**Mobile stepping trainer for gait rehabilitation**

**Who needs it**
- Dealers who equip hospitals and rehabilitation clinics. Their patients can't yet stand or walk, and two carers now lift them by hand.
- The product is a wheeled frame with powered leg braces. It brings a patient from sitting to standing, holds them up and moves their legs through steps on the spot.

**Patient and motion**
- Up to 90 kg, 150 to 185 cm tall. The full weight may come on one foot while stepping.
- Up to 16 steps a minute. The thigh swings through at least 35 degrees and the knee bends at least 45.
- Transfer from a wheelchair at a sitting height under 500 mm. From sitting to standing in under 30 s, without lifting by staff.
- Feet, shins and trunk are held.

**Moving it about**
- One carer rolls it between rooms, through doorways 900 mm clear. Never longer than 1200 mm.
- Mass 102 kg without the patient.
- It must not tip while a patient gets in or out.

**Power**
- 24 V, 480 W at most, 3.5 hours away from a wall socket.

**Safety**
- Indoor clinical use. Gaps at moving parts follow IEC 60601-1.
- One stop button halts all motion, and the patient must not sink when it is pressed.
- Staff can get the patient down without power.

**Business**
- 300 a year, a mid-priced product. Dealers do their own repairs, so wearing and electrical parts should be ones that they can buy.
- The maker is a metal fabricator. There is no budget for press tools or castings, and drives are bought complete.

## Design

**What the patient asks of the frame**

Two load cases govern. In the first, 90 kg (883 N) stands on one foot while the leg moves. In the second, the same 883 N sits on the rear edge of a seat that reaches out behind the machine. Everything else follows from the doorway, the mass and the three and a half hours on battery.

An overhead harness would hold the patient well. Over someone 185 cm tall standing above the floor, though, its beam ends up well over 2 m high and won't pass a door. I choose a seat that swings the patient up from below. The rear must then stay open, so the frame is a U in plan: two side frames joined only at the front, by a bow near the floor, two cross rails at 576 and 700 mm and the console.

Each side frame is a hoop of 50 x 25 x 2 tube, 246 mm deep and 1200 high, on a rail of the same tube. The rear legs slide into the rails and carry braked castors. With the patient on the seat's rear edge, each castor takes about 84 kg of its 100 when turned forward and 79 when it trails. Trailing bends the leg more: 772 N, 310 mm behind its support in the rail's mouth, or 239 N m. The 40 x 20 x 2.5 leg sees about 170 MPa at its set-screw holes, so it is S355. Most of the frame is S235.

**Getting up**

The seat hangs on an L-shaped arm that pivots at 576 mm and swings 85 degrees. Lowered, the pad's top is 443 mm high at most. A bought patient-lift actuator of 8 kN pushes lugs under the arm. Lowered, its lever is 65 mm, which gives 520 N m. The patient over the rear pad screws, with the pad set farthest out, needs 883 N x 0.479 m = 423 N m, and on the extreme edge 475. In mid-swing the need peaks near 440, where the actuator gives about 590. The swing takes 99.5 mm of its 100 mm stroke, at 4 mm/s.

A triangular strut takes the pivot's load to the two cross rails. On the seat's edge the moment at its two plates, 124 mm apart, is 767 N m. The upper plate is pulled with 6.2 kN, or 1.55 kN on each of four M6 screws.

**Moving hip and knee together**

A motor on the hip axis would have to hold a straight leg 25 degrees forward: 883 N x 0.96 m x sin 25 = 358 N m, and it would reverse at every step. A second motor for each knee adds a gearmotor of 6.4 kg a side. I use one crank per leg instead. It turns one way, and its dead points lie at the ends of the swing, where the leg pulls hardest. A short rod on a throw of 27.5 mm swings the thigh from 15 degrees back to 25 forward. An eccentric of 25 mm, 60 degrees apart, rocks a bell crank on the hip axle. From there a 420 mm rod, parallel to the 420 mm thigh, sets the shank's angle, and the knee runs from 0 to 52 degrees. Geometry limits the motion whatever the electronics do. The price is a fixed gait pattern.

The drive is a 24 V, 200 W gearmotor with a self-locking worm. At 8 rpm and 46% efficiency it gives 200 x 0.46 / 0.838 = 110 N m. I estimate that 90 kg on one foot asks 100 with friction. The board trips at 135. I leave out a slip clutch, as one that gives way to a spasm would also give way under body weight. Spasms have to be found from the motor current.

The crank is one piece of C45 with its own needle bearing in a 15 mm plate, so the rods' pull stays mostly off the gearbox. The thigh's hub runs on a roller and a ball bearing, centres 41 mm apart. The foot stands 130 mm inside the leg's plane, so body weight alone loads them with a couple of 115 N m / 0.041 m = 2.8 kN. With the rods I estimate 9.1 kN at most on the roller bearing, against a static rating of 27.

Leg tubes are S355 with 4 mm walls. That same 115 N m puts about 65 MPa on the inner shank at its stop-pin hole. The shank telescopes in 20 mm steps, so the sole lies 420 to 540 mm below the knee. The pin runs in a closed slit, and an unlocked foot can't drop out.

Fingers are the other problem at the hip, because the thigh needs a slot in the box. An acetal shutter slides with the thigh and closes the slot below the linkage. Behind the thigh a rolled drum follows it. The slot's ends stay 25 mm clear of the leg.

**Holding the trunk**

One belt runs through skirts on both armrests. I size it for 1 kN of pull, and the skirts are 6 mm S355. The armrests rise 60 mm on telescoping posts.

**Making 300 a year**

Nothing here pays for a press tool. Frames are sawn or bent tube, and plates and covers are laser-cut and folded where needed. That asks for bend radii the tube can take (75 mm for the 50 mm wide bow) and a vent in closed tubes before welding. The covers' cut edges are broken before coating, since hands pass over them and paint runs thin on a sharp edge. Turned sleeves keep bolts from crushing the thin walls. Bearing seats are bored after welding, since the heat would pull them out of line. Simple moulds shape the pads' foam and the air cushions at the patient's sides. Bearings, bushes, gearmotors, actuator, castors, screen and connectors are bought.

The 24 V, 20 Ah battery stands low in the right column behind a 25 A fuse. Its cable climbs the column, passes a coupling tied to the upright and plugs in under the console. Each kind of circuit has its own pin count, so no plug fits the wrong kind of socket. Leads inside the console lie in loops, and its tray comes down 150 mm with them plugged in.

Assembly starts with the front frame, side frames, bow and wheels. Each leg is built on the bench with its drive. The eccentric's bearing goes onto the bare crank first, because later there is no room for an anvil behind the flange. The complete leg then bolts to its column with four M8 screws. It comes off the same way, once the column's outer cover, the cuff with its shin bracket and the belt are off and its cables unplugged. Seat, console, armrests and belt follow.

**Check against the brief**

- **Doorway:** met, within 900 mm. It is 807 mm wide over the handset holder, and about 860 with both castors turned outward.
- **Length:** met, 1120 mm against 1200 with the seat set farthest out and partway through its swing, and 1090 with it lowered.
- **Mass:** missed. I estimate 118 kg against 102. Hip drives and leg braces sized for 90 kg on one foot cost the difference. Whether one carer rolls it easily is to be tested. I see no cheap way to save 16 kg, and the brakes, adjustable thighs and heavier shanks named below add to it, so I must ask the buyer whether it may weigh more.
- **Sitting height and rise:** met, 443 mm against 500 and 99.5 / 4 = 25 s against 30.
- **Tipping:** met on paper for weight on the seat, to be tested for pulls on the handles. With the castors turned forward and the seat partway through its swing, the patient's 90 kg x 0.21 m = 19 kg m stands against 118 kg x 0.41 m = 48, taking the frame's centre of mass midway along the columns.
- **Leg motion:** met, 40 degrees at the hip where 35 are asked, and 52 at the knee for 45. Sixteen steps a minute under full load is to be tested.
- **Patient height:** the shank covers the range, but the thigh is fixed at 420 mm. Thighs measure about 0.245 of a person's height, here 368 to 453 mm, so a short patient's hip will sit some 50 mm below the brace's axis and a tall one's 30 above. That is a miss until thigh and knee rod can be set in length together. The setting's range and locks have to be worked out, and then fit is to be tested.
- **Power:** missed at the peak, and the running time is to be tested. Both motors at rated current would take 2 x 10.4 A x 24 V = 499 W, over the 480 allowed. They run half a turn apart, but the supply is laid out for 21 A, or 504 W. The board must hold it to 480 / 24 = 20 A, electronics included, and the stepping rate left at that limit has to be worked out. The 480 Wh pack allows a mean of 137 W over 3.5 hours, and holding the hip brakes open will draw on it too.
- **Stop:** the button cuts all drives. Missed for the patient, who may sink: there is no brake at the hips, and at 46% efficiency the worms lock themselves with little to spare. Each hip motor needs a spring-applied brake that grips when its power goes, with a hand release, and with the shaft's end left open for winding. At the motor's shaft it has to hold only 135 N m / 375 = 0.36 N m, but its room under the motor, 25 mm clear of a thigh that is forward, its release and its feed have to be worked out. The model below lacks the brakes, quicker winding, adjustable thighs, heavier shanks and the 20 A limit, and they must be in it before release.
- **Getting down without power:** met, but slow. Each leg is wound home with a hexagon key, up to 188 turns, before the seat is let down by its lever. In some crank positions a cuff lies in the seat's way. Missed for a patient who faints and can't wait so long: a cordless angle screwdriver at 200 rpm would wind a leg in about a minute, but its room between the brake and a knee that is forward is to be tried.
- **Feet, shins and trunk:** held by straps, cuffs and a belt. Missed for the belt's full pull with the armrests raised, until the hood under them is shown to hold it.
- **Parts that dealers can buy:** met for bearings, bushes, drives, switches and connectors; missed for the control board, shutter, cuffs, straps, belt, pads and air cushions, which are our own. We stock these and sell them to dealers as spares.
- **Trapping gaps:** to be tested to the standard.
- **Indoor clinical use:** not shown. Paint and pad covers can be wiped, but cuffs, straps and belt are fabric. Either a coated fabric or a wash between patients has to be chosen, and tried with clinics' disinfectants.
- **Cost:** not costed. Parts and hours at 300 a year must be priced to show whether it is mid-priced.

Three places need load tests first. The ends of the outer shank's slot may see about 277 MPa, and I have no fatigue data. Yield is only 355 / 277 = 1.3 times that, so a lasting shank is missed. It needs a heavier tube, whose size has to be worked out from fatigue data, with the inner tube, clamp and cam bolts that fit it. The drive plate's inside corners are highly stressed. They are rounded to 12 mm at the gearbox and 8 at the encoder, about as far as these leave room, and its cut-outs end in half circles. Radii of 4 to 6 mm would be stressed up to √(12 / 6) = 1.4 times as high. The armrest base is 6 mm thick, as one of 4 would hold the full belt pull at the lowest armrest setting but not at the highest. There the belt pulls 126 mm up instead of 66, and bends the base 1.9 times as hard, while 6 mm bears (6 / 4)² = 2.25 times as much. The 3 mm hood under it still needs the same check. With the pad set low, the calf's clearance under the seat's nose must also be tried on people.

design.py (build123d, millimetres) builds the pieces and their assembly, and ends with product, the parts list, where each made piece names the folder of its shop programs. Its other words: bodies: what moves as one, the first standing still; joins: how the copies of a body hold; joints: a tree, each at 0 in the pose drawn; stops: copies that meet at the end of a range; loops: pins that close a linkage; rolls: how it runs on the floor; cables: drawn only; order: each copy with the way it comes from, and how far; show: about six seconds of the product at work; along: threaded on before the wire is fixed; carries: the load of its use; yearly: how many are made in a year; spec: the ratings, loads, sizes and flows of such a product; drives: what moves each axis; tools: tool points with their payload. Part 1 of 5:

FILE: design.py
"""Mobile standing and stepping trainer. +x is forward, +y the patient's left; side 1 is the left, -1 the right."""

from collections import defaultdict
from math import acos, atan2, cos, degrees, dist, hypot, radians, sin, sqrt, tan

from build123d import *


X, Y, Z = (1, 0, 0), (0, 1, 0), (0, 0, 1)
REAR, INWARD, DOWN = (-1, 0, 0), (0, -1, 0), (0, 0, -1)
SIDE, FRONT = Plane.XZ, Plane.YZ
ON_BASE = (Align.CENTER, Align.CENTER, Align.MIN)
UNDER_BASE = (Align.CENTER, Align.CENTER, Align.MAX)
CLEAR = {3: 3.4, 4: 4.5, 5: 5.5, 6: 6.6, 8: 9, 10: 10.2}  # clearance holes

# Tube stock: width, height, wall
FRAME_TUBE = (50, 25, 2)
RAIL_TUBE = (40, 20, 2.5)
BRACE_TUBE = (40, 30, 2)
SHANK_TUBE = (40, 30, 4)
INNER_TUBE = (31, 21, 4)  # drawn to size, to slide in the shank
THIGH_TUBE = (35, 25, 4)
LEG_CORNER = 6  # the three leg tubes are cold-drawn, with tight corners
STRUT_TUBE = (30, 30, 3)
HANDLE_D, HANDLE_WALL = 25, 2
RIVET_NUTS = {4: (6, 4.7, 8.5, 4.5), 5: (7, 5.6, 10.5, 5.5), 6: (9, 7.2, 11, 6.5), 8: (11, 9.2, 13, 8)}  # hole, neck, length as set, thread

# Base; the side frame's origin is on the floor under its column
RAIL_Y, BASE_TOP = 363, 130
FRAME_W, FRAME_H = FRAME_TUBE[:2]
BASE_Z, BASE_BOTTOM = BASE_TOP - FRAME_H / 2, BASE_TOP - FRAME_H
RAIL_REAR, RAIL_FRONT = -150, 381
BOW_X = 465
BOW_R = 75
BOW_SADDLE, BOW_BOLTS, BOW_SADDLE_T = (346, 395), (354, 371), 3
LEG_SADDLE, LEG_SADDLE_T, LEG_SCREW_X, LEG_SCREW_Y = (RAIL_REAR, -125), 4, -138, 9
LEG_REAR, LEG_FRONT = -463, -30
LEG_SEAT = 4  # holes that take the set screws' points
LEG_BOTTOM = BASE_BOTTOM + FRAME_TUBE[2]
LEG_SHIM, LEG_SHIM_X = (104, 8, 2.5), -92  # centres the leg in the side rail
LEG_PAD = (8, 30, 0.8)  # dressed to its rail's mouth, where it takes the load off the set screws
CASTOR_X, CASTOR_TRAIL, CASTOR_BOSS = -431, 25, (22, 12)
WHEEL_D, WHEEL_W, WHEEL_X = 75, 24, 360
WHEEL_Z = WHEEL_D / 2
FORK_GAP, FORK_T, FORK_W = 30, 4, 58

# Columns
COLUMN_X, COLUMN_TOP, COLUMN_R = 123, 1200, 55
COLUMN_IN = COLUMN_X - FRAME_H
TIE_Z, TIE_HOLE = 480, (60, 25)  # the battery's lead passes the tie with its plug on
COVER_T, BATTERY_COVER_T = 0.8, 1.2
COVER_SCREWS = [(s * x, z) for s in (-1, 1) for x, z in ((108, 151), (108, TIE_Z), (108, 815), (91, 1176))]
INNER_SCREWS = [(x, z) for x, z in COVER_SCREWS if z <= TIE_Z]
RAIL_HOLES = range(535, 816, 40)
HIP_BAR, HIP_BOLTS = (25, 8), [(x, z) for z in (975, 1134) for x in (-75, -5)]
HIP_BAR_KINK, HIP_BAR_SET = 12, 36  # the bars are cranked round the gearmotor
BRACE_X, BRACE_KNEE, BRACE_SLOPE, BRACE_R = 253, 368, 29, 50
LOOP_X, LOOP_Z, LOOP_R = -197, (974, 1134), 45
BATTERY, STRAP_Z, STRAP_X, STRAP_W, STRAP_T = (150, 44, 270), (200, 340), 87, 25, 1.2
BATTERY_PAD, PAD_SQUEEZE = (130, 3, 20), 1  # foam tape under each strap
BATTERY_STOP, BATTERY_STOP_AT, BATTERY_STOP_HOLES = (40, 18, 20), (-30, BASE_TOP + BATTERY[2]), [(-10, 12), (10, 12)]  # width, shelf, leg
BATTERY_SCREWS = [(x, z) for x in (-STRAP_X, STRAP_X) for z in STRAP_Z] + [(BATTERY_STOP_AT[0] + x, BATTERY_STOP_AT[1] + z) for x, z in BATTERY_STOP_HOLES]
FUSE_AT, CHARGER_FUSE_AT, CHARGER_AT = ((x, 435) for x in (TIE_HOLE[0], 0, -TIE_HOLE[0]))
COUPLING, COUPLING_AT = (16, 8, 40), (COLUMN_X - FRAME_H / 2, RAIL_HOLES[-1])  # XT60, tied to the right column
COUPLING_Y = (FRAME_W + COUPLING[1]) / 2 - RAIL_Y

# Cross rails
CROSS_X, CROSS_R, CROSS_Z = 286, 50, (576, 700)
CROSS_REAR = CROSS_X - RAIL_TUBE[1] / 2
END_PLATE, END_BOLTS = (46, 4, 520, 750), (535, 615, 735)
RAIL_SLEEVE, COLUMN_SLEEVE = (12, 7, RAIL_TUBE[1] - RAIL_TUBE[2]), (13, 9, FRAME_H - FRAME_TUBE[2])  # keep bolts from crushing the tubes
BOW_SLEEVE = (*RAIL_SLEEVE[:2], FRAME_W - FRAME_TUBE[2])
WELD_CHAMFER = 1.5  # the sleeves' welds are dressed flush
POST_BOLTS = [(y, z) for y in (-25, 25) for z in (-9, 9)]

# Seat; the arm's origin is its pivot
SEAT_PIVOT, SEAT_LEAN, SEAT_SWING = (-60, CROSS_Z[0]), 1.5, 85
STRUT = STRUT_TUBE[0]
STRUT_PLATE, STRUT_APEX, STRUT_CUT = (70, 40, 5), 85, 6
STRUT_FRONT = CROSS_REAR - STRUT_PLATE[2]
BOSS_D, BOSS_L, BOSS_GAP, BOSS_PIN, BOSS_BORE = 30, 37.4, 40, 16, 18
SEAT_FORK_T, SEAT_FORK_BACK = 5, -32
SEAT_PIN_HEAD, SEAT_PIN_L, SEAT_CLIP = (22, 3), BOSS_GAP + 2 * SEAT_FORK_T + 0.6, (19.6, 15.2, 1)  # its ends are flat, as the cuffs pass them
ARM_X, ARM_R, ARM_TOP = -232, 70, 422
SEAT_LUG, CLEVIS, CLEVIS_T, CLEVIS_GAP = (-60, -45), (235, 530), 5, 15
KNOB_Z, SEAT_SLIDE = 354, (-100, 20)
SLEEVE, SLEEVE_T, SEAT_BOSS, SEAT_KNOB_L = (300, 405), 2.5, (16, 9), 45
SLEEVE_PLAY, LINING, LINING_SQUEEZE, LINING_Z = 1.2, (1.5, 20, 40), 0.3, (322, 385)  # room for coat and tube tolerance; the knob draws the arm onto the rubber
SEAT_PLATE = (125, 235, 465, 3)  # width, from, to, thickness
SEAT_X = ARM_X + STRUT / 2 + LINING[0] - LINING_SQUEEZE
SEAT_Z, SEAT_PAD = 335, (345, 150, 240, 46)  # length, width at the knees, width at the hips, thickness
SEAT_SCREWS = [(y, z) for y in (-47, 47) for z in (250, 450)]
BOARD_T, VINYL_T = 9, 1
STROKE = 100

# Hip box; its origin is the hip axis in the leg's middle plane, and +y is outward
HIP, LEG_Y = (-133, 1075), 255
BOX_X, BOX_Z, BOX_Y, BOX_R, BOX_T, BOX_SEAM = (-77, 249), (-125, 85), (-48, 83), 15, 3, -100
BOX_REAR, FLOOR_Z, CEILING_Z = BOX_X[0] + BOX_T, BOX_Z[0] + BOX_T, BOX_Z[1] - BOX_T
WALL_T = 1
PLATE_Y, PLATE_T, PLATE_WINDOW, PLATE_NOTCH = 72, 8, (83, 158, -78, 48), (172, 60)  # the gearbox and its encoder pass the plate
PLATE_CUT_OUTS = [((-52, -46), (-52, 20), 20), ((-49, -71), (-25, -71), 14)]  # slots behind the side cover
RIB_T, UPPER_RIB, LOWER_RIB, LOWER_RIB_Z = 5, (-55, 180, 46), (-40, PLATE_WINDOW[1], 48), -88  # from, to, width
WEB_X, WEB_Z = 77, (LOWER_RIB_Z + RIB_T / 2, CEILING_Z - RIB_T)
SHELL_Y, SHELL_PLAY = PLATE_Y + PLATE_T / 2, 1.5  # the shell lies on the plate's top and rear edges and has play at the other two
SHELL_TOP, SHELL_REAR = (215, 227), (-70, 40)  # the top screws stand ahead of the armrest's base
GROMMET = (42, -76)
SLOT_Y, SLOT_TOP, SLOT_FRONT = 20, -107, 100  # both ends of the thigh's slot stay 25 clear of it (IEC 60601-1 table 20)
GUARD_REAR, GUARD_SCREWS = -48, (-30, 55, 140)
SHUTTER_X, SHUTTER_T, SHUTTER_WINDOW = (-19, 24, 100, 134), 3, (31, 40)  # rear, ends of its inner and outer edge, tip
SHUTTER_Y = (BOX_Y[0] + 0.7, PLATE_Y - 0.3)  # it runs between the hip wall and the drive plate
POCKET_T, POCKET_TOP, POCKET_FRONT, POCKET_FEET = 2, (-78, -89), 112, (-56, 90)
DRUM_AT, DRUM_R, DRUM_T, DRUM_ARC = (-4, -49), 68, 1.5, (-36.5, -140)  # shuts the slot behind the thigh; its edges, from its fork
DRUM_Y, DRUM_CHEEK_T, DRUM_HUB = (0.5 - SLOT_Y, 18.5), 3, (18, 12, 32)
DRUM_AXLE, DRUM_BUSH_L, DRUM_PIN, DRUM_PIN_AT = (10, 50), 20, (5, 12), (19, -92)
DRUM_SEAT = DRUM_AXLE[0] - 0.02  # P7 for the dowel
POCKET_Y, ROOF_Z = DRUM_Y[1] + DRUM_CHEEK_T + 0.5, -83  # the roof wipes the drum, 25 from the thigh
SIDE_COVER_END, SIDE_COVER_SCREWS = 26, [(-62, 62), (-62, -102)]
AXLE_FLANGE, AXLE_SPIGOT, AXLE_COLLAR, AXLE_NECK, AXLE_D, AXLE_END = (76, 13), (20, 6), 36, 30, 25, 20
AXLE_BOLTS, AXLE_WASHER = [(x, z) for x in (-19, 19) for z in (-19, 19)], (28, 9, 3)
HUB_D, HUB_Y, BEARING = 62, (-19, 41), (25, 52, 15)  # NJ 205 inboard, for 9.1 kN at most, and 6205 outboard, for 3.5 kN
BEARING_Y = (-15, HUB_Y[1] - BEARING[2])
SEAL_T = 0.3  # a Nilos ring keeps the roller bearing's grease in
INNER_Y, INNER_T = -30, 10  # the plane of the bell crank and the inner knee cheek
ROD_T, BUSH_FLANGE, ROD_PLAY, RUNNING = 8, 1, 0.6, 0.03  # journals are f7, so much under their bushes
JOURNAL_L = ROD_T + BUSH_FLANGE + ROD_PLAY
SLIT_Y = INNER_Y + INNER_T + JOURNAL_L + 1  # the knee rod's slit, too narrow for a finger, ends here
PIVOT_D, PIVOT_STUD, RACE, RACE_EYE = 15, 9, (18, 12.5), 20  # the knee rod runs on inner rings LR 15 x 18 x 12.5, which can be renewed
PIVOT_L, KNEE_ROD_W = INNER_T + RACE[1] - 0.1, 25
SPACER_TUBE = (30, 26)
CRANK_AT, CRANK_T, CRANK_BEARING = (145, -15), 16, (42, 30, 18)  # NA 4905-2RS: outside, raceway, width
GEAR_SHAFT, GEAR_HUB, GEAR_L, GEAR_FACES, GEAR_PILOT = 25, 40, 92, (100, 87), 70  # a size 50 worm unit, as NMRV 050
GEAR_LEAD_IN = 0.5  # chamfer at the mouth of its hollow shaft
GEAR_CASE, GEAR_W, WORM_X, WORM_END = (-60, 84, -60, 60), 85, 50, -80
GEAR_Y = CRANK_T + CRANK_BEARING[2] + GEAR_L / 2
GEAR_FACE, GEAR_PLATE_T, CRANK_SEAT = GEAR_Y - GEAR_FACES[1] / 2, 15, CRANK_BEARING[0] - 0.03  # N7
GEAR_TAPS, GEAR_THREAD = [(x, z) for x in (-30, 30) for z in (-30, 30)], 12  # M8 on 85
GEAR_BOLTS = [(CRANK_AT[0] + x, CRANK_AT[1] + z) for x, z in GEAR_TAPS]
KEY, KEY_Y, KEY_SEAT, KEYWAY = (8, 7, 45), 70, 4, 15.8  # DIN 6885 A 8 x 7 x 45
SHAFT_CLIP_Y, SHAFT_END, PIN_TAP = GEAR_Y + GEAR_L / 2, GEAR_Y + GEAR_L / 2 + 4, 15
MOTOR_AT, MOTOR_D, MOTOR_Z, MOTOR_RIM = (CRANK_AT[0] + WORM_X, 44.5), 68, (-255, -95), 36
ENCODER, ENCODER_Z = (38, 12), CRANK_AT[1] + GEAR_CASE[3]
WINDING_KEY, KEY_AT, KEY_MAGNETS, MAGNET = (6, 96, 38), (60, 64), (85, 130), (10, 3)  # ISO 2936, kept under each hip box
CRANK_HOME, HIP_THROW, KNEE_THROW, KNEE_PHASE = 131, 27.5, 25, 60  # hip -15 to 25 degrees, knee 0 to 52
HIP_ROD, LEVER_ROD, THIGH_LUG, BELL_ARM, BELL_ANGLE = 117.5, 138.5, (35, -72), 55, 84
CRANK_FLANGE, PIN_D, PIN_EYE, PIN_WASHER = 84, 15, 17, (24, 8.4, 2)
LUG_T, LUG_Y, LUG_R, LUG_TOE, LUG_SCREW, LUG_EYE = 8, (-18.5, 9.5), 13, -116, (12, 30), 14  # a lug over each side wall of the thigh
ECCENTRIC, SNAP_RING = (80, 100, 10), (84, 77.4, 2)  # bearing 6816 and ring SW 80
LEVER_Y, LEVER_T, LEVER_W, LEVER_ENDS, LEVER_LIP, LEVER_EYE = 3.5, 12, 24, (58, 18), 96, 28
YOKE_Y, YOKE_BUSH, YOKE_SPREAD = HUB_Y[1] + 1, 34, 50  # the bell crank's second bearing, beyond the hub
YOKE_POST, YOKE_COLLAR, YOKE_SPIGOT, YOKE_TAP, YOKE_WASHER = 25, 30, (16, INNER_T - 0.5), 27, (25, 10.5, 4)
SENSOR_AT, SENSOR_Y, SENSOR_L = (150, 62), LEVER_Y + LEVER_T + 1.5, 32  # the lever rod's big end passes it once a stride

# Leg; the shank's origin is the knee axis
THIGH, KNEE_LEVER = 420, (65, 30)
SHANK_Z = (-418, -20)  # set shortest, its mouth stays clear of the weld on the foot arm
CHEEK_BOLTS, CHEEK_END, OUTER_CHEEK_T = (-35, -60), -72, 8
FITTED, KNEE_BLOCK_L = 8.1, 50  # close-fitting M8 bolts carry the knee's moment into a solid block
KNEE_PIN_L, KNEE_WASHER = 60, (24, 13, 2.5)  # the pin's shoulder passes both cheeks, and the nut clamps the washer on it
SHIN_Z, SHIN_SLIDE, SHIN_W, SHIN_PAD = -110, (-60, 5), 50, (43.6, 44, 3)
SHIN_FACE = SHANK_TUBE[1] / 2
CLAMP_T, CLAMP_SCREWS, BAR_T, BAR_SLOT = 8, (30, 48), 8, (18, 48)  # 90 kg sagging on a bent leg put 910 N on the cuff
BAR_R, GUSSET, GUSSET_T = 1.5 * BAR_T, 26, 4  # a gusset in the shin bar's corner
CLAMP_Y = LEG_CORNER - CLAMP_T - SHANK_TUBE[0] / 2  # room for the bend round the tube's corner
FOOT_Y, SOLE, LOCK_Z, LOCK_PITCH, SHANK_SLIDE = -130, -540, -400, 20, (0, 120)
INNER_TOP, STOP_PIN, STOP_PIN_Z = -305, 4, -410  # a pin in the closed slit keeps the unlocked foot from dropping
SLIT_W, SLIT_ENDS = STOP_PIN + 0.4, [STOP_PIN_Z + end for end in SHANK_SLIDE]
CUFF_X, CUFF_T, CUFF_H, CUFF_SLIDE = 77, 5, 110, (-25, 25)
CUFF_PLATE_T, CUFF_PLATE_Z = 3, (-20, 42)
BAR_X, BAR_TIP = CUFF_X + CUFF_PLATE_T, -200
CUFF_BACK, CUFF_HALF, CUFF_TOP, CUFF_STRAP_W, CUFF_TAPE_W = -124, 62, 54, 25, 50
CUFF_DIP, CUFF_DIP_X = 35, (-71, -48)  # cut lower behind the knee, where it passes under the seat's nose
CUFF_STRAP_Z = CUFF_TOP - (CUFF_H + CUFF_DIP) / 2
CUFF_SQUEEZED, LINER_T = 3, 5  # the rivets draw their washers into the padding
BUCKLE_L, BUCKLE_T, BUCKLE_BAR = 64, 10, 24
FOOT = (-76, 184, 116, 3)  # heel, toe, width, thickness
FOOT_ARM_T, FOOT_ARM_W = 12, (56, 72, 12)  # its width at the shank, beside the footplate and at its tip
FOOT_ARM_TIP = 150  # under the sole the arm turns forward and carries the ball of the foot
INNER_END = SOLE - FOOT[3] - FOOT_ARM_T + 3  # the inner shank passes the foot arm and is welded above and below, with the toes dressed
FOOT_FLANGE = [(-8, -3), (132, -3), (132, 34, 10), (60, 34, 30), (28, 70, 10), (-8, 70, 10)]
INSTEP, HEEL, WEBBING_T = (98, 20, 50), (10, 49, 38), 1.5  # rivet x, rivet z, strap width
PLY = WEBBING_T + 0.1
WEB_TURN, WEB_R, HOOK_T = 5.6, 2.3, 2  # webbing's middle line as it turns round a bar; hook-and-loop tape, closed
RING_WIRE, RING_Y, RING_Z, INSTEP_TAPE = 3, -FOOT[2] / 2 - (WEBBING_T + WEB_TURN) / 2, (19, 40), (INSTEP[2], 64, HOOK_T)

# Armrests; the origin is on the box top, in line with the posts
REST_Y, REST_Z = 272, HIP[1] + BOX_Z[1]
REST_BASE, REST_T = (-195, 76, -60, 50), 6  # for the belt's full pull with the armrests raised
REST_SLOTS, REST_SCREWS, REST_SPREAD = (-125, -45), (-20, 4), (24, 15)  # an armrest can be set so far inward and outward
POSTS, POST_TOP, INNER_POST_D, REST_KNOB_Z, REST_PITCH, REST_SLIDE = (-175, 56), 102, 20, 85, 15, 60
PLATE_Z, PLATE_X, PLATE_EDGES, SKIRT = 135, (-203, 76), (-67, 63), 103
SKIRT_T, SKIRT_R = 6, 9  # each leg of the skirt bears 1 kN of belt pull
GRIP_X, GRIP_D, GRIP_H = 108, 32, 106
PAD_X, PAD = -63, (284, 128, 44, 58)  # length, width, height at the elbow, height at the wrist
PAD_SCREWS = [(x, y) for x in (PAD_X - 110, PAD_X + 110) for y in (-45, 41)]
BELT_SLOTS, BELT_Z, BELT_W, BELT_LOOP_W = (-134, 18), 66, 50, 38
SKIRT_Y = REST_Y + PLATE_EDGES[0]
BELT_CORNER, BELT_PAD, BINDING = (36, 58), (102, 190, 5), 5  # wing length, height, thickness; the bound edge of pad and cuffs
BELT_LOOP_AT, BELT_PATCH_AT, BELT_PATCH = 38, 84, 42  # along each wing
REAR_CORNER, REAR_TAIL = (-202, 130), 70  # round a trunk 230 deep; the tails draw the whole belt in, or let it out
CUSHION, CUSHION_R, CUSHION_AT, FILM_T, HOSE_AT = (256, 170, 44), 30, (81, -22), 0.8, 16
HOSE_PORT = (9, 7.05, 18)

# Console; the origin is the rear edge of its underside
CONSOLE_AT, CONSOLE_SLOPE = (174, 1054), 23
CONSOLE_L, CONSOLE_H, CONSOLE_Y, CONSOLE_R, CONSOLE_T, BOTTOM_T = 166, 55, 388, 70, 1.2, 1.2
SIDE_ARM_W, SIDE_ARM_Z, SIDE_ARM_BOLTS = 30, 900, (965, 1025)
SIDE_ARM_Y = CONSOLE_Y - SIDE_ARM_W / 2
TAB = (16, 20, 3)
TABS = [(x, y) for x in (CONSOLE_T + 8, CONSOLE_L - CONSOLE_T - 8) for y in (-300, -100, 100, 300)]
SCREEN_AT, SCREEN = (83, 0), (100, 165)
SCREEN_SCREWS = [(SCREEN_AT[0] + x, y) for x in (-46, 46) for y in (-89, 89)]
STOP_AT, ROCKER_AT, ROCKER_CUT = (92, -325), (26, -325), (22, 28.5)
SOCKETS = {"right motor": (55, -285), "right encoder": (102, -300), "left motor": (58, 293), "left encoder": (102, 313), "seat": (32, 265)}
# Each kind of circuit has its own pin count, so that its plug fits no other's socket
CIRCUITS = {kind: [at for name, at in SOCKETS.items() if name.endswith(kind.lower())] for kind in ("Motor", "Encoder", "Seat")}
INLET_AT, HANDSET_JACK = (74, -135), (62, 172)
PCB_AT, PCB, STANDOFF = (83, 20), (110, 190, 1.6), 8
PCB_HOLES = [(x, y) for x in (-50, 50) for y in (-90, 0, 90)]
PCB_PLUGS = {"supply": (-6, -82), "right motor": (-46, -24), "left motor": (-46, 19), "seat": (-46, 62), "right encoder": (28, -86), "left encoder": (28, 86),
             "seat position": (-22, 87), "handset": (4, 86), "screen": (48, 22), "stop": (48, -22), "rocker": (48, -66)}
HOLDER_AT = (196, 1097)
HOLDER_SCREWS = (-12, 12)
PUSH_Z, PUSH_SLOPE, PUSH_L, PUSH_IN, PUSH_R, PUSH_FOAM = 1122, 26, 197, 180, 40, 32
PUSH_FLANGE, PUSH_SCREWS = (48, 46, 4), [(y, z) for y in (-17, 17) for z in (-16, 16)]


def ahead(start, length, angle):
    """The point at that distance and angle from start, in the side view."""
    return start[0] + length * cos(radians(angle)), start[1] + length * sin(radians(angle))


def heading(start, end):
    return degrees(atan2(end[1] - start[1], end[0] - start[0]))


def turned(point, angle):
    return ahead((0, 0), hypot(*point), heading((0, 0), point) + angle)


def rocker_angle(pin, rod, arm, branch):
    """The angle of an arm about the hip axis whose end is one rod's length from a crank pin."""
    reach = hypot(*pin)
    return heading((0, 0), pin) + branch * degrees(acos((reach**2 + arm**2 - rod**2) / (2 * reach * arm)))


# The linkages at home, with the seat raised
HIP_PIN = ahead(CRANK_AT, HIP_THROW, CRANK_HOME)
KNEE_PIN = ahead(CRANK_AT, KNEE_THROW, CRANK_HOME + KNEE_PHASE)
THIGH_ANGLE = rocker_angle(HIP_PIN, HIP_ROD, hypot(*THIGH_LUG), -1) - heading((0, 0), THIGH_LUG)
SHANK_ANGLE = rocker_angle(KNEE_PIN, LEVER_ROD, BELL_ARM, 1) - BELL_ANGLE
LUG_PIN, BELL_PIN = turned(THIGH_LUG, THIGH_ANGLE), ahead((0, 0), BELL_ARM, BELL_ANGLE + SHANK_ANGLE)
KNEE, ROD_PIN = turned((0, -THIGH), THIGH_ANGLE), turned(KNEE_LEVER, SHANK_ANGLE)
DRUM_ANGLE = heading(DRUM_AT, turned(DRUM_PIN_AT, THIGH_ANGLE))
SHUTTER_AT = (-(FLOOR_Z + SHUTTER_T / 2) * tan(radians(THIGH_ANGLE)), 0, FLOOR_Z + SHUTTER_T / 2)
CRANK_ANGLE = CRANK_HOME + KNEE_PHASE - 180  # the key lies opposite the eccentric
ROD_EYE = tuple(a + b for a, b in zip(SEAT_PIVOT, turned(SEAT_LUG, SEAT_LEAN)))
ACTUATOR_L, ACTUATOR_ANGLE = dist(CLEVIS, ROD_EYE), heading(ROD_EYE, CLEVIS)
STRUT_SLOPE = heading((STRUT_APEX, CROSS_Z[0] + STRUT / 2), (STRUT_FRONT, CROSS_Z[1]))
BELT_WING = heading(BELT_CORNER, (BELT_SLOTS[1], SKIRT_Y - 15))


def rounded(corners):
    """A face through corners (x, y) or (x, y, radius)."""
    edges, ends = [], []
    for before, here, after in zip(corners[-1:] + corners, corners, corners[1:] + corners[:1]):
        point, radius = Vector(*here[:2]), here[2] if len(here) > 2 else 0
        back, on = ((Vector(*other[:2]) - point).normalized() for other in (before, after))
        half = radians(back.get_angle(on)) / 2
        ends.append((point + back * (radius / tan(half)), point + on * (radius / tan(half))))
        if radius:
            edges.append(Edge.make_three_point_arc(ends[-1][0], point + (back + on).normalized() * (radius / sin(half) - radius), ends[-1][1]))
    edges += [Edge.make_line(a[1], b[0]) for a, b in zip(ends, ends[1:] + ends[:1]) if (a[1] - b[0]).length > 1e-6]
    face = Face(Wire(edges))
    return face if face.normal_at().Z > 0 else -face


def beside(line, by):
    """The line of corners that runs so far to the left of another."""
    angles = [heading(a, b) for a, b in zip(line, line[1:])]
    corners = []
    for point, into, out in zip(line, angles[:1] + angles, angles + angles[-1:]):
        turn = (out - into + 180) % 360 - 180
        radius = point[2] - (by if turn > 0 else -by) if len(point) > 2 else 0
        corners.append((*ahead(point, by / cos(radians(turn / 2)), into + turn / 2 + 90), radius))
    return corners


def band(line, thickness, gap=0):
    """The section of bent sheet that lies left of a line (right of it, if the thickness is negative)."""
    return rounded(beside(line, gap) + beside(line, gap + thickness)[::-1])


def lever(*eyes):
    """The outline round eyes (x, y, radius), each joined to the first by tangents."""
    with BuildSketch() as sketch:
        for eye in eyes:
            with Locations(eye[:2]):
                Circle(eye[2])
        for eye in eyes[1:]:
            way, spread = heading(eyes[0], eye), degrees(acos((eyes[0][2] - eye[2]) / dist(eyes[0][:2], eye[:2])))
            add(rounded([ahead(e, e[2], way + s * spread) for e, s in ((eyes[0], -1), (eye, -1), (eye, 1), (eyes[0], 1))]))
    return sketch.sketch


def box_section(width, height, wall, upright=False, corner=None):
    corner = corner or 2 * wall
    with BuildSketch() as sketch:
        RectangleRounded(width, height, corner, rotation=90 * upright)
        RectangleRounded(width - 2 * wall, height - 2 * wall, corner - wall, rotation=90 * upright, mode=Mode.SUBTRACT)
    return sketch.sketch


def ring_section(outside, bore):
    with BuildSketch() as sketch:
        Circle(outside / 2)
        Circle(bore / 2, mode=Mode.SUBTRACT)
    return sketch.sketch


def panel(x0, x1, y0, y1, radius=0):
    return rounded([(x0, y0, radius), (x1, y0, radius), (x1, y1, radius), (x0, y1, radius)])


def slot(start, end, width):
    """A slot between two centres."""
    with BuildSketch() as sketch:
        with Locations(((start[0] + end[0]) / 2, (start[1] + end[1]) / 2)):
            SlotCenterToCenter(dist(start, end), width, rotation=heading(start, end))
    return sketch.sketch


def hexagon(across_flats):
    with BuildSketch() as sketch:
        RegularPolygon(across_flats / 2, 6, major_radius=False)
    return sketch.sketch


def holes(diameter, points, axis=Z, length=2000):
    """Holes along axis, each reaching half the length to both sides of its point."""
    with Locations(*[Plane(point, z_dir=axis) for point in points]):
        Cylinder(diameter / 2, length, mode=Mode.SUBTRACT)


def across(points, y=0):
    """Points of the side view, at y."""
    return [(x, y, z) for x, z in points]


def bent_tube(line, section, plane=SIDE):
    """A tube along corners (x, y, radius) of a plane; the section's width lies square to that plane."""
    with BuildLine() as path:
        FilletPolyline(*[plane.from_local_coords(corner[:2]) for corner in line], radius=line[1][2])
    start = Plane(path.line @ 0, x_dir=plane.z_dir, z_dir=path.line % 0)
    sweep(start * section, path.line)


def turning(profile, centre=(0, 0)):
    """A body of revolution along z from (radius, z) corners."""
    revolve(Pos(*centre) * (SIDE * rounded(profile)), Axis((*centre, 0), Z))


def sleeve_profile(outside, bore, length, edge=0.5):
    return [(bore / 2 + edge, 0), (outside / 2 - edge, 0), (outside / 2, edge), (outside / 2, length - edge), (outside / 2 - edge, length), (bore / 2 + edge, length), (bore / 2, length - edge), (bore / 2, edge)]


def handed(part, side):
    """The left piece as it is, the right one mirrored."""
    return part if side > 0 else mirror(part, SIDE)


# Side frames and base

HOOP_LINE = [(x * (COLUMN_X - FRAME_H / 2), *rest) for x, rest in ((1, [BASE_TOP]), (1, [COLUMN_TOP - FRAME_H / 2, COLUMN_R - FRAME_H / 2]), (-1, [COLUMN_TOP - FRAME_H / 2, COLUMN_R - FRAME_H / 2]), (-1, [BASE_TOP]))]
BRACE_LINE = [(BRACE_X, BASE_TOP), (BRACE_X, BRACE_KNEE, BRACE_R), ahead((BRACE_X, BRACE_KNEE), 162, 180 - BRACE_SLOPE)]
LOOP_LINE = [(-COLUMN_X, LOOP_Z[0]), (LOOP_X, LOOP_Z[0], LOOP_R), (LOOP_X, LOOP_Z[1], LOOP_R), (-COLUMN_X, LOOP_Z[1])]
BOW_LINE = [(RAIL_FRONT, -RAIL_Y), (BOW_X, -RAIL_Y, BOW_R), (BOW_X, RAIL_Y, BOW_R), (RAIL_FRONT, RAIL_Y)]
CROSS_LINE = [(COLUMN_X + END_PLATE[1], -RAIL_Y), (CROSS_X, -RAIL_Y, CROSS_R), (CROSS_X, RAIL_Y, CROSS_R), (COLUMN_X + END_PLATE[1], RAIL_Y)]
COLUMN_BOLTS, ARM_NUTS = [(COLUMN_X, 0, z) for z in END_BOLTS], [(COLUMN_X, SIDE_ARM_Y - RAIL_Y, z) for z in SIDE_ARM_BOLTS]


def make_side_rail():
    with BuildPart() as rail:
        extrude(FRONT.offset(RAIL_REAR) * box_section(*FRAME_TUBE), RAIL_FRONT - RAIL_REAR)
        holes(CLEAR[6], [(x, 0, 0) for x in BOW_BOLTS], Y)
        holes(BOW_SLEEVE[0] + 0.2, [(x, FRAME_W / 2, 0) for x in BOW_BOLTS], Y, 10)
        holes(6, [(LEG_SCREW_X, y, FRAME_H / 2) for y in (-LEG_SCREW_Y, LEG_SCREW_Y)], length=10)
        holes(5, [(x, 0, FRAME_H / 2) for x in (HOOP_LINE[0][0], HOOP_LINE[-1][0], BRACE_X)], length=10)  # vents for the tubes above
    return rail.part


def column_hoop(side):
    with BuildPart() as hoop:
        bent_tube(HOOP_LINE, box_section(*FRAME_TUBE))
        holes(RIVET_NUTS[4][0], across(COVER_SCREWS, FRAME_W / 2) + across(INNER_SCREWS, -FRAME_W / 2), Y, 10)
        holes(CLEAR[8], [(COLUMN_X, 0, z) for z in RAIL_HOLES], X, 60)
        holes(COLUMN_SLEEVE[0] + 0.2, COLUMN_BOLTS, X, 10)
        holes(RIVET_NUTS[8][0], ARM_NUTS, X, 10)
        holes(RIVET_NUTS[5][0], [(COLUMN_X, y, PUSH_Z + z) for y, z in PUSH_SCREWS], X, 10)
    return handed(hoop.part, side)


def make_column_tie():
    with BuildPart() as tie:
        extrude(FRONT * box_section(*FRAME_TUBE), COLUMN_IN, both=True)
        holes(TIE_HOLE[1], [(TIE_HOLE[0], 0, 0)])
    return tie.part


def make_hip_bar():
    """The origin is on the face that takes the drive plate."""
    width, thickness = HIP_BAR
    line = [(-COLUMN_IN, 0), (HIP_BAR_KINK, 0, 2.5 * thickness), (HIP_BAR_KINK + HIP_BAR_SET, HIP_BAR_SET, 1.5 * thickness), (COLUMN_IN, HIP_BAR_SET)]
    with BuildPart() as bar:
        extrude(band(line, thickness), width / 2, both=True)
        holes(CLEAR[8], [(x, 0, 0) for x, _ in HIP_BOLTS[:2]], Y)
    return bar.part


def make_brace():
    with BuildPart() as brace:
        bent_tube(BRACE_LINE, box_section(*BRACE_TUBE))
        split(bisect_by=FRONT.offset(COLUMN_X))
    return brace.part


def make_loop_handle():
    with BuildPart() as handle:
        bent_tube(LOOP_LINE, ring_section(HANDLE_D, HANDLE_D - 2 * HANDLE_WALL))
        holes(3, [(LOOP_LINE[0][0] - 10, 0, LOOP_Z[0] - HANDLE_D / 2)], length=10)  # vent
    return handle.part


def saddle_section(thickness):
    """A U that sits on the frame tube, whose middle is the origin."""
    half = FRAME_W / 2 + 0.3
    return band([(-half, -FRAME_H / 2), (-half, FRAME_H / 2, 4), (half, FRAME_H / 2, 4), (half, -FRAME_H / 2)], thickness)


def make_leg_saddle():
    with BuildPart() as saddle:
        extrude(FRONT.offset(LEG_SADDLE[0]) * saddle_section(LEG_SADDLE_T), LEG_SADDLE[1] - LEG_SADDLE[0])
        holes(6, [(LEG_SCREW_X, y, 0) for y in (-LEG_SCREW_Y, LEG_SCREW_Y)])  # tapped together with the rail
    return saddle.part


def make_bow_saddle():
    with BuildPart() as saddle:
        extrude(FRONT.offset(BOW_SADDLE[0]) * saddle_section(BOW_SADDLE_T), BOW_SADDLE[1] - BOW_SADDLE[0])
        holes(CLEAR[6], [(x, 0, 0) for x in BOW_BOLTS], Y)
    return saddle.part


def make_bow():
    with BuildPart() as bow:
        bent_tube(BOW_LINE, box_section(*FRAME_TUBE, upright=True), Plane.XY)
    return bow.part


def make_wheel_cheek():
    top, half = BASE_BOTTOM - WHEEL_Z, FORK_W / 2
    with BuildPart() as cheek:
        extrude(SIDE * rounded([(-half, top), (-half + 3, -17, 25), (half - 3, -17, 25), (half, top)]), FORK_T / 2, both=True)
        holes(CLEAR[8], [(0, 0, 0)], Y)
    return cheek.part


def make_rear_leg():
    with BuildPart() as leg:
        extrude(FRONT.offset(LEG_REAR) * box_section(*RAIL_TUBE), LEG_FRONT - LEG_REAR)
        holes(14, [(CASTOR_X, 0, -RAIL_TUBE[1] / 2)], length=10)
        holes(LEG_SEAT, [(LEG_SCREW_X, y, RAIL_TUBE[1] / 2) for y in (-LEG_SCREW_Y, LEG_SCREW_Y)], length=10)
    return leg.part


def shim(length, width, thickness):
    with BuildPart() as part:
        extrude(panel(-length / 2, length / 2, -width / 2, width / 2, 3), thickness)
    return part.part


def make_leg_shim():
    return shim(*LEG_SHIM)


def make_leg_pad():
    return shim(*LEG_PAD)


def make_castor_boss():
    with BuildPart() as boss:
        turning(sleeve_profile(CASTOR_BOSS[0], 12, CASTOR_BOSS[1], 0.3))  # M12 castor stem
    return boss.part


def make_outer_cover():
    with BuildPart() as cover:
        extrude(SIDE * rounded([(-COLUMN_X, BASE_TOP, 2), (COLUMN_X, BASE_TOP, 2), (COLUMN_X, COLUMN_TOP, COLUMN_R), (-COLUMN_X, COLUMN_TOP, COLUMN_R)]), COVER_T / 2, both=True)
        holes(CLEAR[4], across(COVER_SCREWS), Y)
    return cover.part


def make_inner_cover(battery=False):
    with BuildPart() as cover:
        extrude(SIDE * panel(-COLUMN_X, COLUMN_X, BASE_TOP, TIE_Z + FRAME_H / 2, 2), (BATTERY_COVER_T if battery else COVER_T) / 2, both=True)
        holes(CLEAR[4], across(INNER_SCREWS), Y)
        if battery:
            holes(CLEAR[4], across(BATTERY_SCREWS), Y)
            holes(16.2, across([FUSE_AT, CHARGER_FUSE_AT]), Y)
            holes(12.2, across([CHARGER_AT]), Y)
    return cover.part


def make_battery_cover():
    return make_inner_cover(battery=True)


def make_battery_strap():
    half, deep, tip = BATTERY[0] / 2 + 0.5, BATTERY[1] + BATTERY_PAD[1] - PAD_SQUEEZE, STRAP_X + 8
    with BuildPart() as strap:
        extrude(band([(-tip, 0), (-half, 0, 3), (-half, deep, 1.5), (half, deep, 1.5), (half, 0, 3), (tip, 0)], STRAP_T), STRAP_W / 2, both=True)
        holes(CLEAR[4], [(x, 0, 0) for x in (-STRAP_X, STRAP_X)], Y)
    return strap.part


def make_battery_stop():
    """An angle over the pack, so that no jolt lifts it against the fuse holders."""
    width, shelf, leg = BATTERY_STOP
    with BuildPart() as stop:
        extrude(FRONT * band([(0, leg), (0, 0, 3), (shelf, 0)], STRAP_T), width / 2, both=True)
        holes(CLEAR[4], across(BATTERY_STOP_HOLES), Y)
    return stop.part


# Cross rails and seat strut


def make_cross_rail():
    with BuildPart() as rail:
        bent_tube(CROSS_LINE, box_section(*RAIL_TUBE), Plane.XY)
        holes(CLEAR[6], [(CROSS_X, y, z) for y, z in POST_BOLTS], X, 40)
        holes(RAIL_SLEEVE[0] + 0.2, [(CROSS_REAR, y, z) for y, z in POST_BOLTS], X, 10)
    return rail.part


def spacer(outside, bore, length):
    with BuildPart() as tube:
        extrude(ring_section(outside, bore), length)
    return tube.part


def crush_sleeve(outside, bore, length):
    with BuildPart() as sleeve:
        extrude(ring_section(outside, bore), length)
        chamfer(sleeve.faces().sort_by(Axis.Z)[0].outer_wire().edges(), WELD_CHAMFER)
    return sleeve.part


def make_rail_sleeve():
    return crush_sleeve(*RAIL_SLEEVE)


def make_bow_sleeve():
    return crush_sleeve(*BOW_SLEEVE)


def make_column_sleeve():
    return crush_sleeve(*COLUMN_SLEEVE)


def make_centre_post():
    with BuildPart() as post:
        extrude(box_section(*RAIL_TUBE, upright=True), CROSS_Z[1] - CROSS_Z[0] - RAIL_TUBE[0])
        holes(3, [(-RAIL_TUBE[1] / 2, 0, 15)], X, 10)  # vent
    return post.part


def make_end_plate():
    width, thickness, low, high = END_PLATE
    with BuildPart() as plate:
        extrude(FRONT * panel(-width / 2, width / 2, low, high, 5), thickness)
        holes(CLEAR[8], [(0, 0, z) for z in END_BOLTS], X)
    return plate.part


def make_strut_plate():
    width, height, thickness = STRUT_PLATE
    with BuildPart() as plate:
        extrude(FRONT * panel(-width / 2, width / 2, -height / 2, height / 2, 4), thickness)
        holes(CLEAR[6], [(0, y, z) for y, z in POST_BOLTS], X)
        holes(5, [(0, 0, 0)], X)  # vents the strut
    return plate.part


def make_lower_strut():
    with BuildPart() as strut:
        extrude(FRONT * box_section(*STRUT_TUBE), STRUT_FRONT - SEAT_PIVOT[0])
        split(bisect_by=FRONT.offset(STRUT_CUT))
        holes(BOSS_D, [(0, 0, 0)], Y)
    return strut.part


UPPER_STRUT_L = (STRUT_FRONT - STRUT_APEX) / cos(radians(STRUT_SLOPE))


def make_upper_strut():
    """Lies along x; the origin is where its axis meets the lower strut's top."""
    with BuildPart() as strut:
        extrude(FRONT.offset(-60) * box_section(*STRUT_TUBE), UPPER_STRUT_L + 80)
        split(bisect_by=Plane((0, 0, 0), z_dir=(sin(radians(STRUT_SLOPE)), 0, cos(radians(STRUT_SLOPE)))))
        split(bisect_by=Plane((UPPER_STRUT_L, 0, 0), z_dir=(-cos(radians(STRUT_SLOPE)), 0, sin(radians(STRUT_SLOPE)))))
    return strut.part


def clevis_cheek(drop):
    """Hangs under a strut tube; the origin is the actuator's pin."""
    with BuildPart() as cheek:
        extrude(SIDE * rounded([(-19, drop), (-14, -13, 12), (14, -13, 12), (19, drop)]), CLEVIS_T / 2, both=True)
        holes(CLEAR[10], [(0, 0, 0)], Y)
    return cheek.part


def make_clevis_cheek():
    return clevis_cheek(CROSS_Z[0] - STRUT / 2 - CLEVIS[1])


def make_seat_lug():
    return clevis_cheek(-SEAT_LUG[1] - STRUT / 2)


def make_pivot_boss():
    with BuildPart() as boss:
        turning(sleeve_profile(BOSS_D, BOSS_BORE, BOSS_L))  # H7 for two flanged bushes, reamed after welding
    return boss.part


# Seat

ARM_LINE = [(SEAT_FORK_BACK - SEAT_FORK_T, 0), (ARM_X, 0, ARM_R), (ARM_X, ARM_TOP)]


def make_seat_fork():
    half = BOSS_GAP / 2
    with BuildPart() as fork:
        extrude(band([(20, -half), (SEAT_FORK_BACK, -half, 5), (SEAT_FORK_BACK, half, 5), (20, half)], SEAT_FORK_T), 20, both=True)
        fillet(fork.edges().filter_by(Axis.Y).group_by(Axis.X)[-1], 19)
        holes(BOSS_PIN, [(0, 0, 0)], Y)
    return fork.part


def seat_pin_profile():
    """The origin is under the head."""
    (head, height), journal, groove, end = SEAT_PIN_HEAD, (BOSS_PIN - RUNNING) / 2, SEAT_CLIP[1] / 2, SEAT_PIN_L + 4
    return [(0, -height), (head / 2 - 1, -height), (head / 2, 1 - height), (head / 2, 0), (journal, 0),
            (journal, SEAT_PIN_L), (groove, SEAT_PIN_L), (groove, SEAT_PIN_L + 1.1), (journal, SEAT_PIN_L + 1.1),  # DIN 471 groove
            (journal, end - 1), (journal - 1, end), (0, end)]


def make_seat_pin():
    with BuildPart() as pin:
        turning(seat_pin_profile())
    return pin.part


def make_seat_arm():
    with BuildPart() as arm:
        bent_tube(ARM_LINE, box_section(*STRUT_TUBE))
        extrude(FRONT.offset(ARM_X) * slot(*[(0, KNOB_Z + end) for end in SEAT_SLIDE], 8.4), STRUT, both=True, mode=Mode.SUBTRACT)
    return arm.part


def make_seat_sleeve():
    """A hat section round the arm; the origin is on the seat plate, at the knob."""
    half, back = (STRUT + SLEEVE_PLAY) / 2, -STRUT - LINING[0] - SLEEVE_PLAY
    with BuildPart() as sleeve:
        extrude(Plane.XY.offset(SLEEVE[0] - KNOB_Z) * band([(0, -half - 17), (0, -half, 5), (back, -half, 2.5), (back, half, 2.5), (0, half, 5), (0, half + 17)], SLEEVE_T), SLEEVE[1] - SLEEVE[0])
        holes(20.5, [(0, 0, 0)], X)  # the knob's hub and washer pass, to bear on the arm
    return sleeve.part


def make_seat_plate():
    width, low, high, thickness = SEAT_PLATE
    with BuildPart() as plate:
        extrude(FRONT * panel(-width / 2, width / 2, low, high, 12), thickness)
        holes(CLEAR[6], [(0, y, z) for y, z in SEAT_SCREWS], X)
        holes(SEAT_BOSS[0] + 0.2, [(0, 0, KNOB_Z)], X)
    return plate.part


def make_seat_boss():
    with BuildPart() as boss:
        turning(sleeve_profile(SEAT_BOSS[0], 8, SEAT_BOSS[1], 0.3))  # M8
    return boss.part


def seat_outline(grow=0):
    length, narrow, wide, _ = SEAT_PAD
    corners = [(-length / 2, 0), (-length / 2, -narrow / 2, 28), (length / 2, -wide / 2, 36), (length / 2, wide / 2, 36), (-length / 2, narrow / 2, 28), (-length / 2, 0)]
    return rounded(beside(corners, -grow)[1:-1])


def seat_body(grow=0, low=0):
    with BuildPart() as body:
        extrude(Plane.XY.offset(low) * seat_outline(grow), SEAT_PAD[3] + grow - low)
        fillet(body.edges().group_by(Axis.Z)[-1], 14 + grow)
    return body.part


def pad_body(grow=0, low=0):
    length, width, elbow, wrist = PAD
    crown = [(-length / 2, low), (-length / 2, elbow, 14), (-45, elbow, 90), (25, wrist, 90), (length / 2, wrist, 14), (length / 2, low)]
    with BuildPart() as body:
        extrude(SIDE * rounded(beside(crown, grow)), width / 2 + grow, both=True)
        flanks = body.faces().filter_by(Axis.Y).edges()
        fillet(flanks.filter_by(lambda edge: edge.center().Z > low + 1), 10 + grow)
    return body.part


def pad_board(outline, screws, boss=None):
    with BuildPart() as board:
        extrude(outline, BOARD_T)
        holes(8, screws)  # tee nuts M6
        if boss:
            holes(SEAT_BOSS[0] + 8, [boss])
    return board.part


def pad_cover(body):
    with BuildPart() as cover:
        add(body(VINYL_T))
        add(body(0, -1), mode=Mode.SUBTRACT)
    return cover.part


def make_seat_board():
    return pad_board(seat_outline(), [(z - SEAT_Z, y, 0) for y, z in SEAT_SCREWS], (KNOB_Z - SEAT_Z, 0, 0))


def make_seat_foam():
    return seat_body(low=BOARD_T)


def make_seat_cover():
    return pad_cover(seat_body)


def make_pad_board():
    """Its two rows of screws lie evenly about its middle line."""
    return pad_board(panel(-PAD[0] / 2, PAD[0] / 2, -PAD[1] / 2, PAD[1] / 2, 10), [(x - PAD_X, y - PAD_Y, 0) for x, y in PAD_SCREWS])


def make_pad_foam():
    return pad_body(low=BOARD_T)


def make_pad_cover():
    return pad_cover(pad_body)


# Hip box

PLATE_BOLTS = [(x - HIP[0], z - HIP[1]) for x, z in HIP_BOLTS]

def make_drive_plate():
    front, low, (rear, jaw, sill, head), (notch, top) = BOX_X[1] - BOX_T - SHELL_PLAY, FLOOR_Z + SHELL_PLAY, PLATE_WINDOW, PLATE_NOTCH
    lower_edge = [(BOX_REAR, low, 14), (GUARD_REAR, low), (GUARD_REAR + 4, FLOOR_Z), (jaw, FLOOR_Z)]
    window = [(jaw, sill, 4), (rear, sill, 12), (rear, head, 12), (notch, head, 3), (notch, top, 8), (front, top, 4)]  # the inside corners are highly stressed
    with BuildPart() as plate:
        extrude(SIDE * rounded([*lower_edge, *window, (front, CEILING_Z, 14), (BOX_REAR, CEILING_Z, 14)]), PLATE_T / 2, both=True)
        for cut_out in PLATE_CUT_OUTS:
            extrude(SIDE * slot(*cut_out), PLATE_T, both=True, mode=Mode.SUBTRACT)
        holes(AXLE_SPIGOT[0], [(0, 0, 0)], Y)
        holes(6, across(AXLE_BOLTS), Y)
        holes(8, across(PLATE_BOLTS), Y)
        holes(DRUM_SEAT, across([DRUM_AT]), Y)
        holes(4, across(SIDE_COVER_SCREWS), Y)
        holes(4, [(x, 0, CEILING_Z) for x in SHELL_TOP] + [(x, 0, FLOOR_Z) for x in GUARD_SCREWS], Z, 24)
        holes(4, [(BOX_REAR, 0, z) for z in SHELL_REAR], X, 24)
    return plate.part


PILOT_DEPTH = (GEAR_L - GEAR_FACES[1]) / 2 + 0.5


def gear_plate(side):
    """Carries the gearbox and the crank's own bearing, in one bore; the origin is on that axis, in the gearbox's face."""
    rear, low, high, reach = WEB_X - CRANK_AT[0], WEB_Z[0] - CRANK_AT[1], WEB_Z[1] - CRANK_AT[1], GEAR_FACES[0] / 2
    sensor = (SENSOR_AT[0] - CRANK_AT[0], SENSOR_AT[1] - CRANK_AT[1])
    outline = [(rear, -26), (-44, -42, 20), (-26, low), (12, low), (12, -reach, 6), (reach, -40, 24), (reach, 40, 24), (22, reach, 10), (22, high), (-14, high), (-14, reach, 10), (-42, 44, 20), (rear, 30)]
    with BuildPart() as plate:
        extrude(SIDE * rounded(outline), GEAR_PLATE_T)
        holes(CRANK_SEAT, [(0, 0, 0)], Y)
        holes(GEAR_PILOT + 0.02, [(0, 0, 0)], Y, 2 * PILOT_DEPTH)
        holes(CLEAR[8], across(GEAR_TAPS), Y)
        holes(8.4, across([sensor]), Y)
    return handed(plate.part, side)


def plate_rib(rear, front, width):
    """Stiffens the drive plate between hip axle and gearbox."""
    with BuildPart() as rib:
        extrude(panel(rear, front, -width / 2, width / 2), RIB_T / 2, both=True)
    return rib.part


def make_upper_rib():
    return plate_rib(*UPPER_RIB)


def make_lower_rib():
    return plate_rib(*LOWER_RIB)


def make_plate_web():
    """Ties the gear plate's rear edge to the drive plate."""
    with BuildPart() as web:
        extrude(FRONT * panel((GEAR_FACE - PLATE_Y) / 2, (PLATE_Y - GEAR_FACE) / 2, *WEB_Z), RIB_T)
    return web.part


def box_band(end):
    """The outer face of the hood or floor, from seam to seam."""
    return [(BOX_X[0], BOX_SEAM), (BOX_X[0], end, BOX_R), (BOX_X[1], end, BOX_R), (BOX_X[1], BOX_SEAM)]


def hip_hood(side):
    with BuildPart() as hood:
        extrude(SIDE.offset(-BOX_Y[1]) * band(box_band(BOX_Z[1]), -BOX_T), BOX_Y[1] - BOX_Y[0])
        holes(CLEAR[4], [(x, SHELL_Y, BOX_Z[1]) for x in SHELL_TOP], Z, 10)
        holes(CLEAR[4], [(BOX_X[0], SHELL_Y, z) for z in SHELL_REAR], X, 10)
        holes(RIVET_NUTS[6][0], [(x - HIP[0], REST_Y - LEG_Y + y, BOX_Z[1]) for x in REST_SLOTS for y in REST_SCREWS], Z, 10)
        holes(25, [(BOX_X[1], *GROMMET)], X, 10)
    return handed(hood.part, side)


def hip_floor(side):
    (x, y), behind, outside = MOTOR_AT, BOX_X[0] - 5, BOX_Y[1] + 5
    opening = [(GUARD_REAR - 1, outside), (GUARD_REAR - 1, SLOT_Y), (behind, SLOT_Y), (behind, -SLOT_Y), (x + 1, -SLOT_Y, 3), (x + 1, y - MOTOR_RIM), (x + MOTOR_RIM, y - MOTOR_RIM, MOTOR_RIM - 2), (x + MOTOR_RIM, outside)]
    with BuildPart() as floor:
        extrude(SIDE.offset(-BOX_Y[1]) * band(box_band(BOX_Z[0]), BOX_T), BOX_Y[1] - BOX_Y[0])
        extrude(Plane.XY.offset(SLOT_TOP) * rounded(opening), BOX_Z[0] - SLOT_TOP - 1, mode=Mode.SUBTRACT)
    return handed(floor.part, side)


def make_hip_wall():
    with BuildPart() as wall:
        extrude(SIDE * panel(*BOX_X, *BOX_Z, BOX_R), WALL_T / 2, both=True)
    return wall.part


def make_hip_guard():
    """The part of the floor that is screwed under the drive plate, beside the thigh and ahead of it."""
    (x, y), edge = MOTOR_AT, BOX_Y[1] - 1
    outline = [(GUARD_REAR, SLOT_Y), (SLOT_FRONT, SLOT_Y, 2), (SLOT_FRONT, SLIT_Y, 2), (x - 1, SLIT_Y), (x - 1, y), (x - 26, y), (x - 26, edge), (GUARD_REAR, edge)]
    with BuildPart() as guard:
        extrude(rounded(outline), BOX_T / 2, both=True)
        holes(2 * MOTOR_RIM, [(x, y, 0)])
        holes(CLEAR[4], [(screw, SHELL_Y, 0) for screw in GUARD_SCREWS])
    return guard.part


def make_shutter():
    """The thigh passes its window and slides it over the floor, so that the slot under the linkage is always shut."""
    (rear, ear, shoulder, tip), (inner, outer) = SHUTTER_X, SHUTTER_Y
    with BuildPart() as shutter:
        extrude(rounded([(rear, inner, 3), (ear, inner, 3), (ear, SLIT_Y, 3), (tip, SLIT_Y, 3), (tip, 6, 3), (shoulder, 28, 3), (shoulder, outer, 3), (rear, outer, 3)]), SHUTTER_T / 2, both=True)
        with BuildSketch():
            RectangleRounded(*SHUTTER_WINDOW, 1)
        extrude(amount=SHUTTER_T, both=True, mode=Mode.SUBTRACT)
    return shutter.part


POCKET_LOW = FLOOR_Z + SHUTTER_T + 1  # the shutter runs under both walls


def pocket_wall(lower_edge):
    """Two walls flank the drum, and keep fingers under it."""
    rear, front = POCKET_TOP
    with BuildPart() as wall:
        extrude(SIDE * rounded([*lower_edge, (POCKET_FRONT, front, 4), (-10, front, 10), (-30, rear, 10), (lower_edge[0][0], rear)]), POCKET_T / 2, both=True)
    return wall.part


def make_inner_pocket_wall():
    rear, front = POCKET_FEET
    return pocket_wall([(BOX_REAR, FLOOR_Z, 13), (rear, FLOOR_Z), (rear, POCKET_LOW), (front, POCKET_LOW), (front, FLOOR_Z), (POCKET_FRONT, FLOOR_Z)])


def make_outer_pocket_wall():
    return pocket_wall([(BOX_REAR + 1, POCKET_LOW, 10), (POCKET_FRONT, POCKET_LOW, 4)])


def make_pocket_roof():
    edge = DRUM_AT[0] - sqrt((DRUM_R + 0.7)**2 - (ROOF_Z + POCKET_T / 2 - DRUM_AT[1])**2)
    with BuildPart() as roof:
        extrude(panel(BOX_REAR, edge, -SLOT_Y, POCKET_Y - 0.5), POCKET_T / 2, both=True)
    return roof.part


def make_drum_rim():
    """It follows the thigh's back within 7, and rises behind the rear wall as the thigh comes back, so that no hand gets between them."""
    first, last = DRUM_ARC
    with BuildPart() as rim:
        with BuildSketch(SIDE):
            add(ring_section(2 * DRUM_R, 2 * (DRUM_R - DRUM_T)))
            add(rounded([(0, 0), *[ahead((0, 0), 2 * DRUM_R, angle) for angle in (first, (first + last) / 2, last)]]), mode=Mode.INTERSECT)
        extrude(amount=(DRUM_Y[1] - DRUM_Y[0]) / 2, both=True)
    return rim.part


def make_drum_cheek():
    """A pin of the thigh turns it by the fork, which lies along x."""
    edge, tail = DRUM_HUB[0] / 2 + 4, ahead((0, 0), DRUM_R, DRUM_ARC[1])
    with BuildPart() as cheek:
        with BuildSketch(SIDE):
            Circle(DRUM_R)
            add(rounded([(-edge, edge, 12), (DRUM_R + 1, edge), (DRUM_R + 1, -DRUM_R - 1), (tail[0], -DRUM_R - 1), tail, (-edge, -28, 15)]), mode=Mode.INTERSECT)
            add(slot((42, 0), (2 * DRUM_R, 0), DRUM_PIN[0] + 0.3), mode=Mode.SUBTRACT)
            Circle(DRUM_HUB[0] / 2 + 0.1, mode=Mode.SUBTRACT)
        extrude(amount=DRUM_CHEEK_T / 2, both=True)
    return cheek.part


def make_drum_hub():
    with BuildPart() as hub:
        turning(sleeve_profile(*DRUM_HUB))  # H7 for its bush, reamed after welding
    return hub.part


def make_hip_side_cover():
    rear, low, high, corner = BOX_REAR + 0.5, FLOOR_Z + SHELL_PLAY, CEILING_Z - 0.5, BOX_R - BOX_T
    with BuildPart() as cover:
        extrude(SIDE * rounded([(rear, low, corner), (SIDE_COVER_END, low, 2), (SIDE_COVER_END, high, 2), (rear, high, corner)]), COVER_T / 2, both=True)
        holes(CLEAR[4], across(SIDE_COVER_SCREWS), Y)
    return cover.part


def hip_axle_profile():
    """z runs inward from the drive plate's face."""
    yoke, seat, groove, step, end = (PLATE_Y - y for y in (YOKE_Y + INNER_T + 1, HUB_Y[1], BEARING_Y[0] - SEAL_T, INNER_Y + INNER_T + 1.5, INNER_Y - ROD_PLAY))
    spigot, flange, neck, journal, tip = AXLE_SPIGOT[0] / 2 - 0.02, AXLE_FLANGE[0] / 2, (AXLE_NECK - RUNNING) / 2, (AXLE_D + 0.01) / 2, (AXLE_END - RUNNING) / 2  # journal k6
    return [(0, -AXLE_SPIGOT[1]), (spigot - 0.5, -AXLE_SPIGOT[1]), (spigot, 0.5 - AXLE_SPIGOT[1]), (spigot, 0), (flange - 0.5, 0), (flange, 0.5), (flange, AXLE_FLANGE[1] - 0.5), (flange - 0.5, AXLE_FLANGE[1]),
            (AXLE_COLLAR / 2, AXLE_FLANGE[1]), (AXLE_COLLAR / 2, yoke), (neck, yoke), (neck, seat - 0.3), (neck - 0.3, seat), (journal, seat),
            (journal, groove), (11.95, groove), (11.95, groove + 1.3), (journal, groove + 1.3),  # DIN 471 groove
            (journal, step - 0.5), (journal - 0.5, step), (tip, step), (tip, end - 0.5), (tip - 0.5, end), (0, end)]


def make_hip_axle():
    profile = hip_axle_profile()
    with BuildPart() as axle:
        turning(profile)
        holes(8, [(0, 0, profile[-1][1])], length=36)
        holes(CLEAR[6], [(x, y, 0) for x, y in AXLE_BOLTS])
    return axle.part


def hip_hub_profile():
    length, web, outside = HUB_Y[1] - HUB_Y[0], 23, HUB_D / 2
    roller, ball = ((BEARING[1] - fit) / 2 for fit in (0.03, 0.006))  # seats N7 and K7, bored after welding
    near, far = BEARING_Y[0] + BEARING[2] - HUB_Y[0], BEARING_Y[1] - HUB_Y[0]
    return [(roller + 0.5, 0), (outside - 0.5, 0), (outside, 0.5), (outside, length - 0.5), (outside - 0.5, length), (ball + 0.5, length), (ball, length - 0.5), (ball, far), (web, far), (web, near), (roller, near), (roller, 0.5)]


def make_hip_hub():
    with BuildPart() as hub:
        turning(hip_hub_profile())
    return hub.part


BEARING_SPACER = (*SPACER_TUBE, BEARING_Y[1] - BEARING_Y[0] - BEARING[2])


def make_bearing_spacer():
    return spacer(*BEARING_SPACER)


# With all 90 kg on one foot the lever rod carries 4.5 kN in stance and 6.5 kN at most, the knee rod 4.8 kN and the hip rod 2.2 kN.
# The crank's 6.8 kN put 8.7 kN at most on its own bearing and 2 kN on the gearbox; its shaft bends at 65 MPa, and no bush bears more than 35 MPa.

CRANK_ECCENTRIC, CRANK_PIN = (-KNEE_THROW, 0), ahead((0, 0), HIP_THROW, KNEE_PHASE - 180)
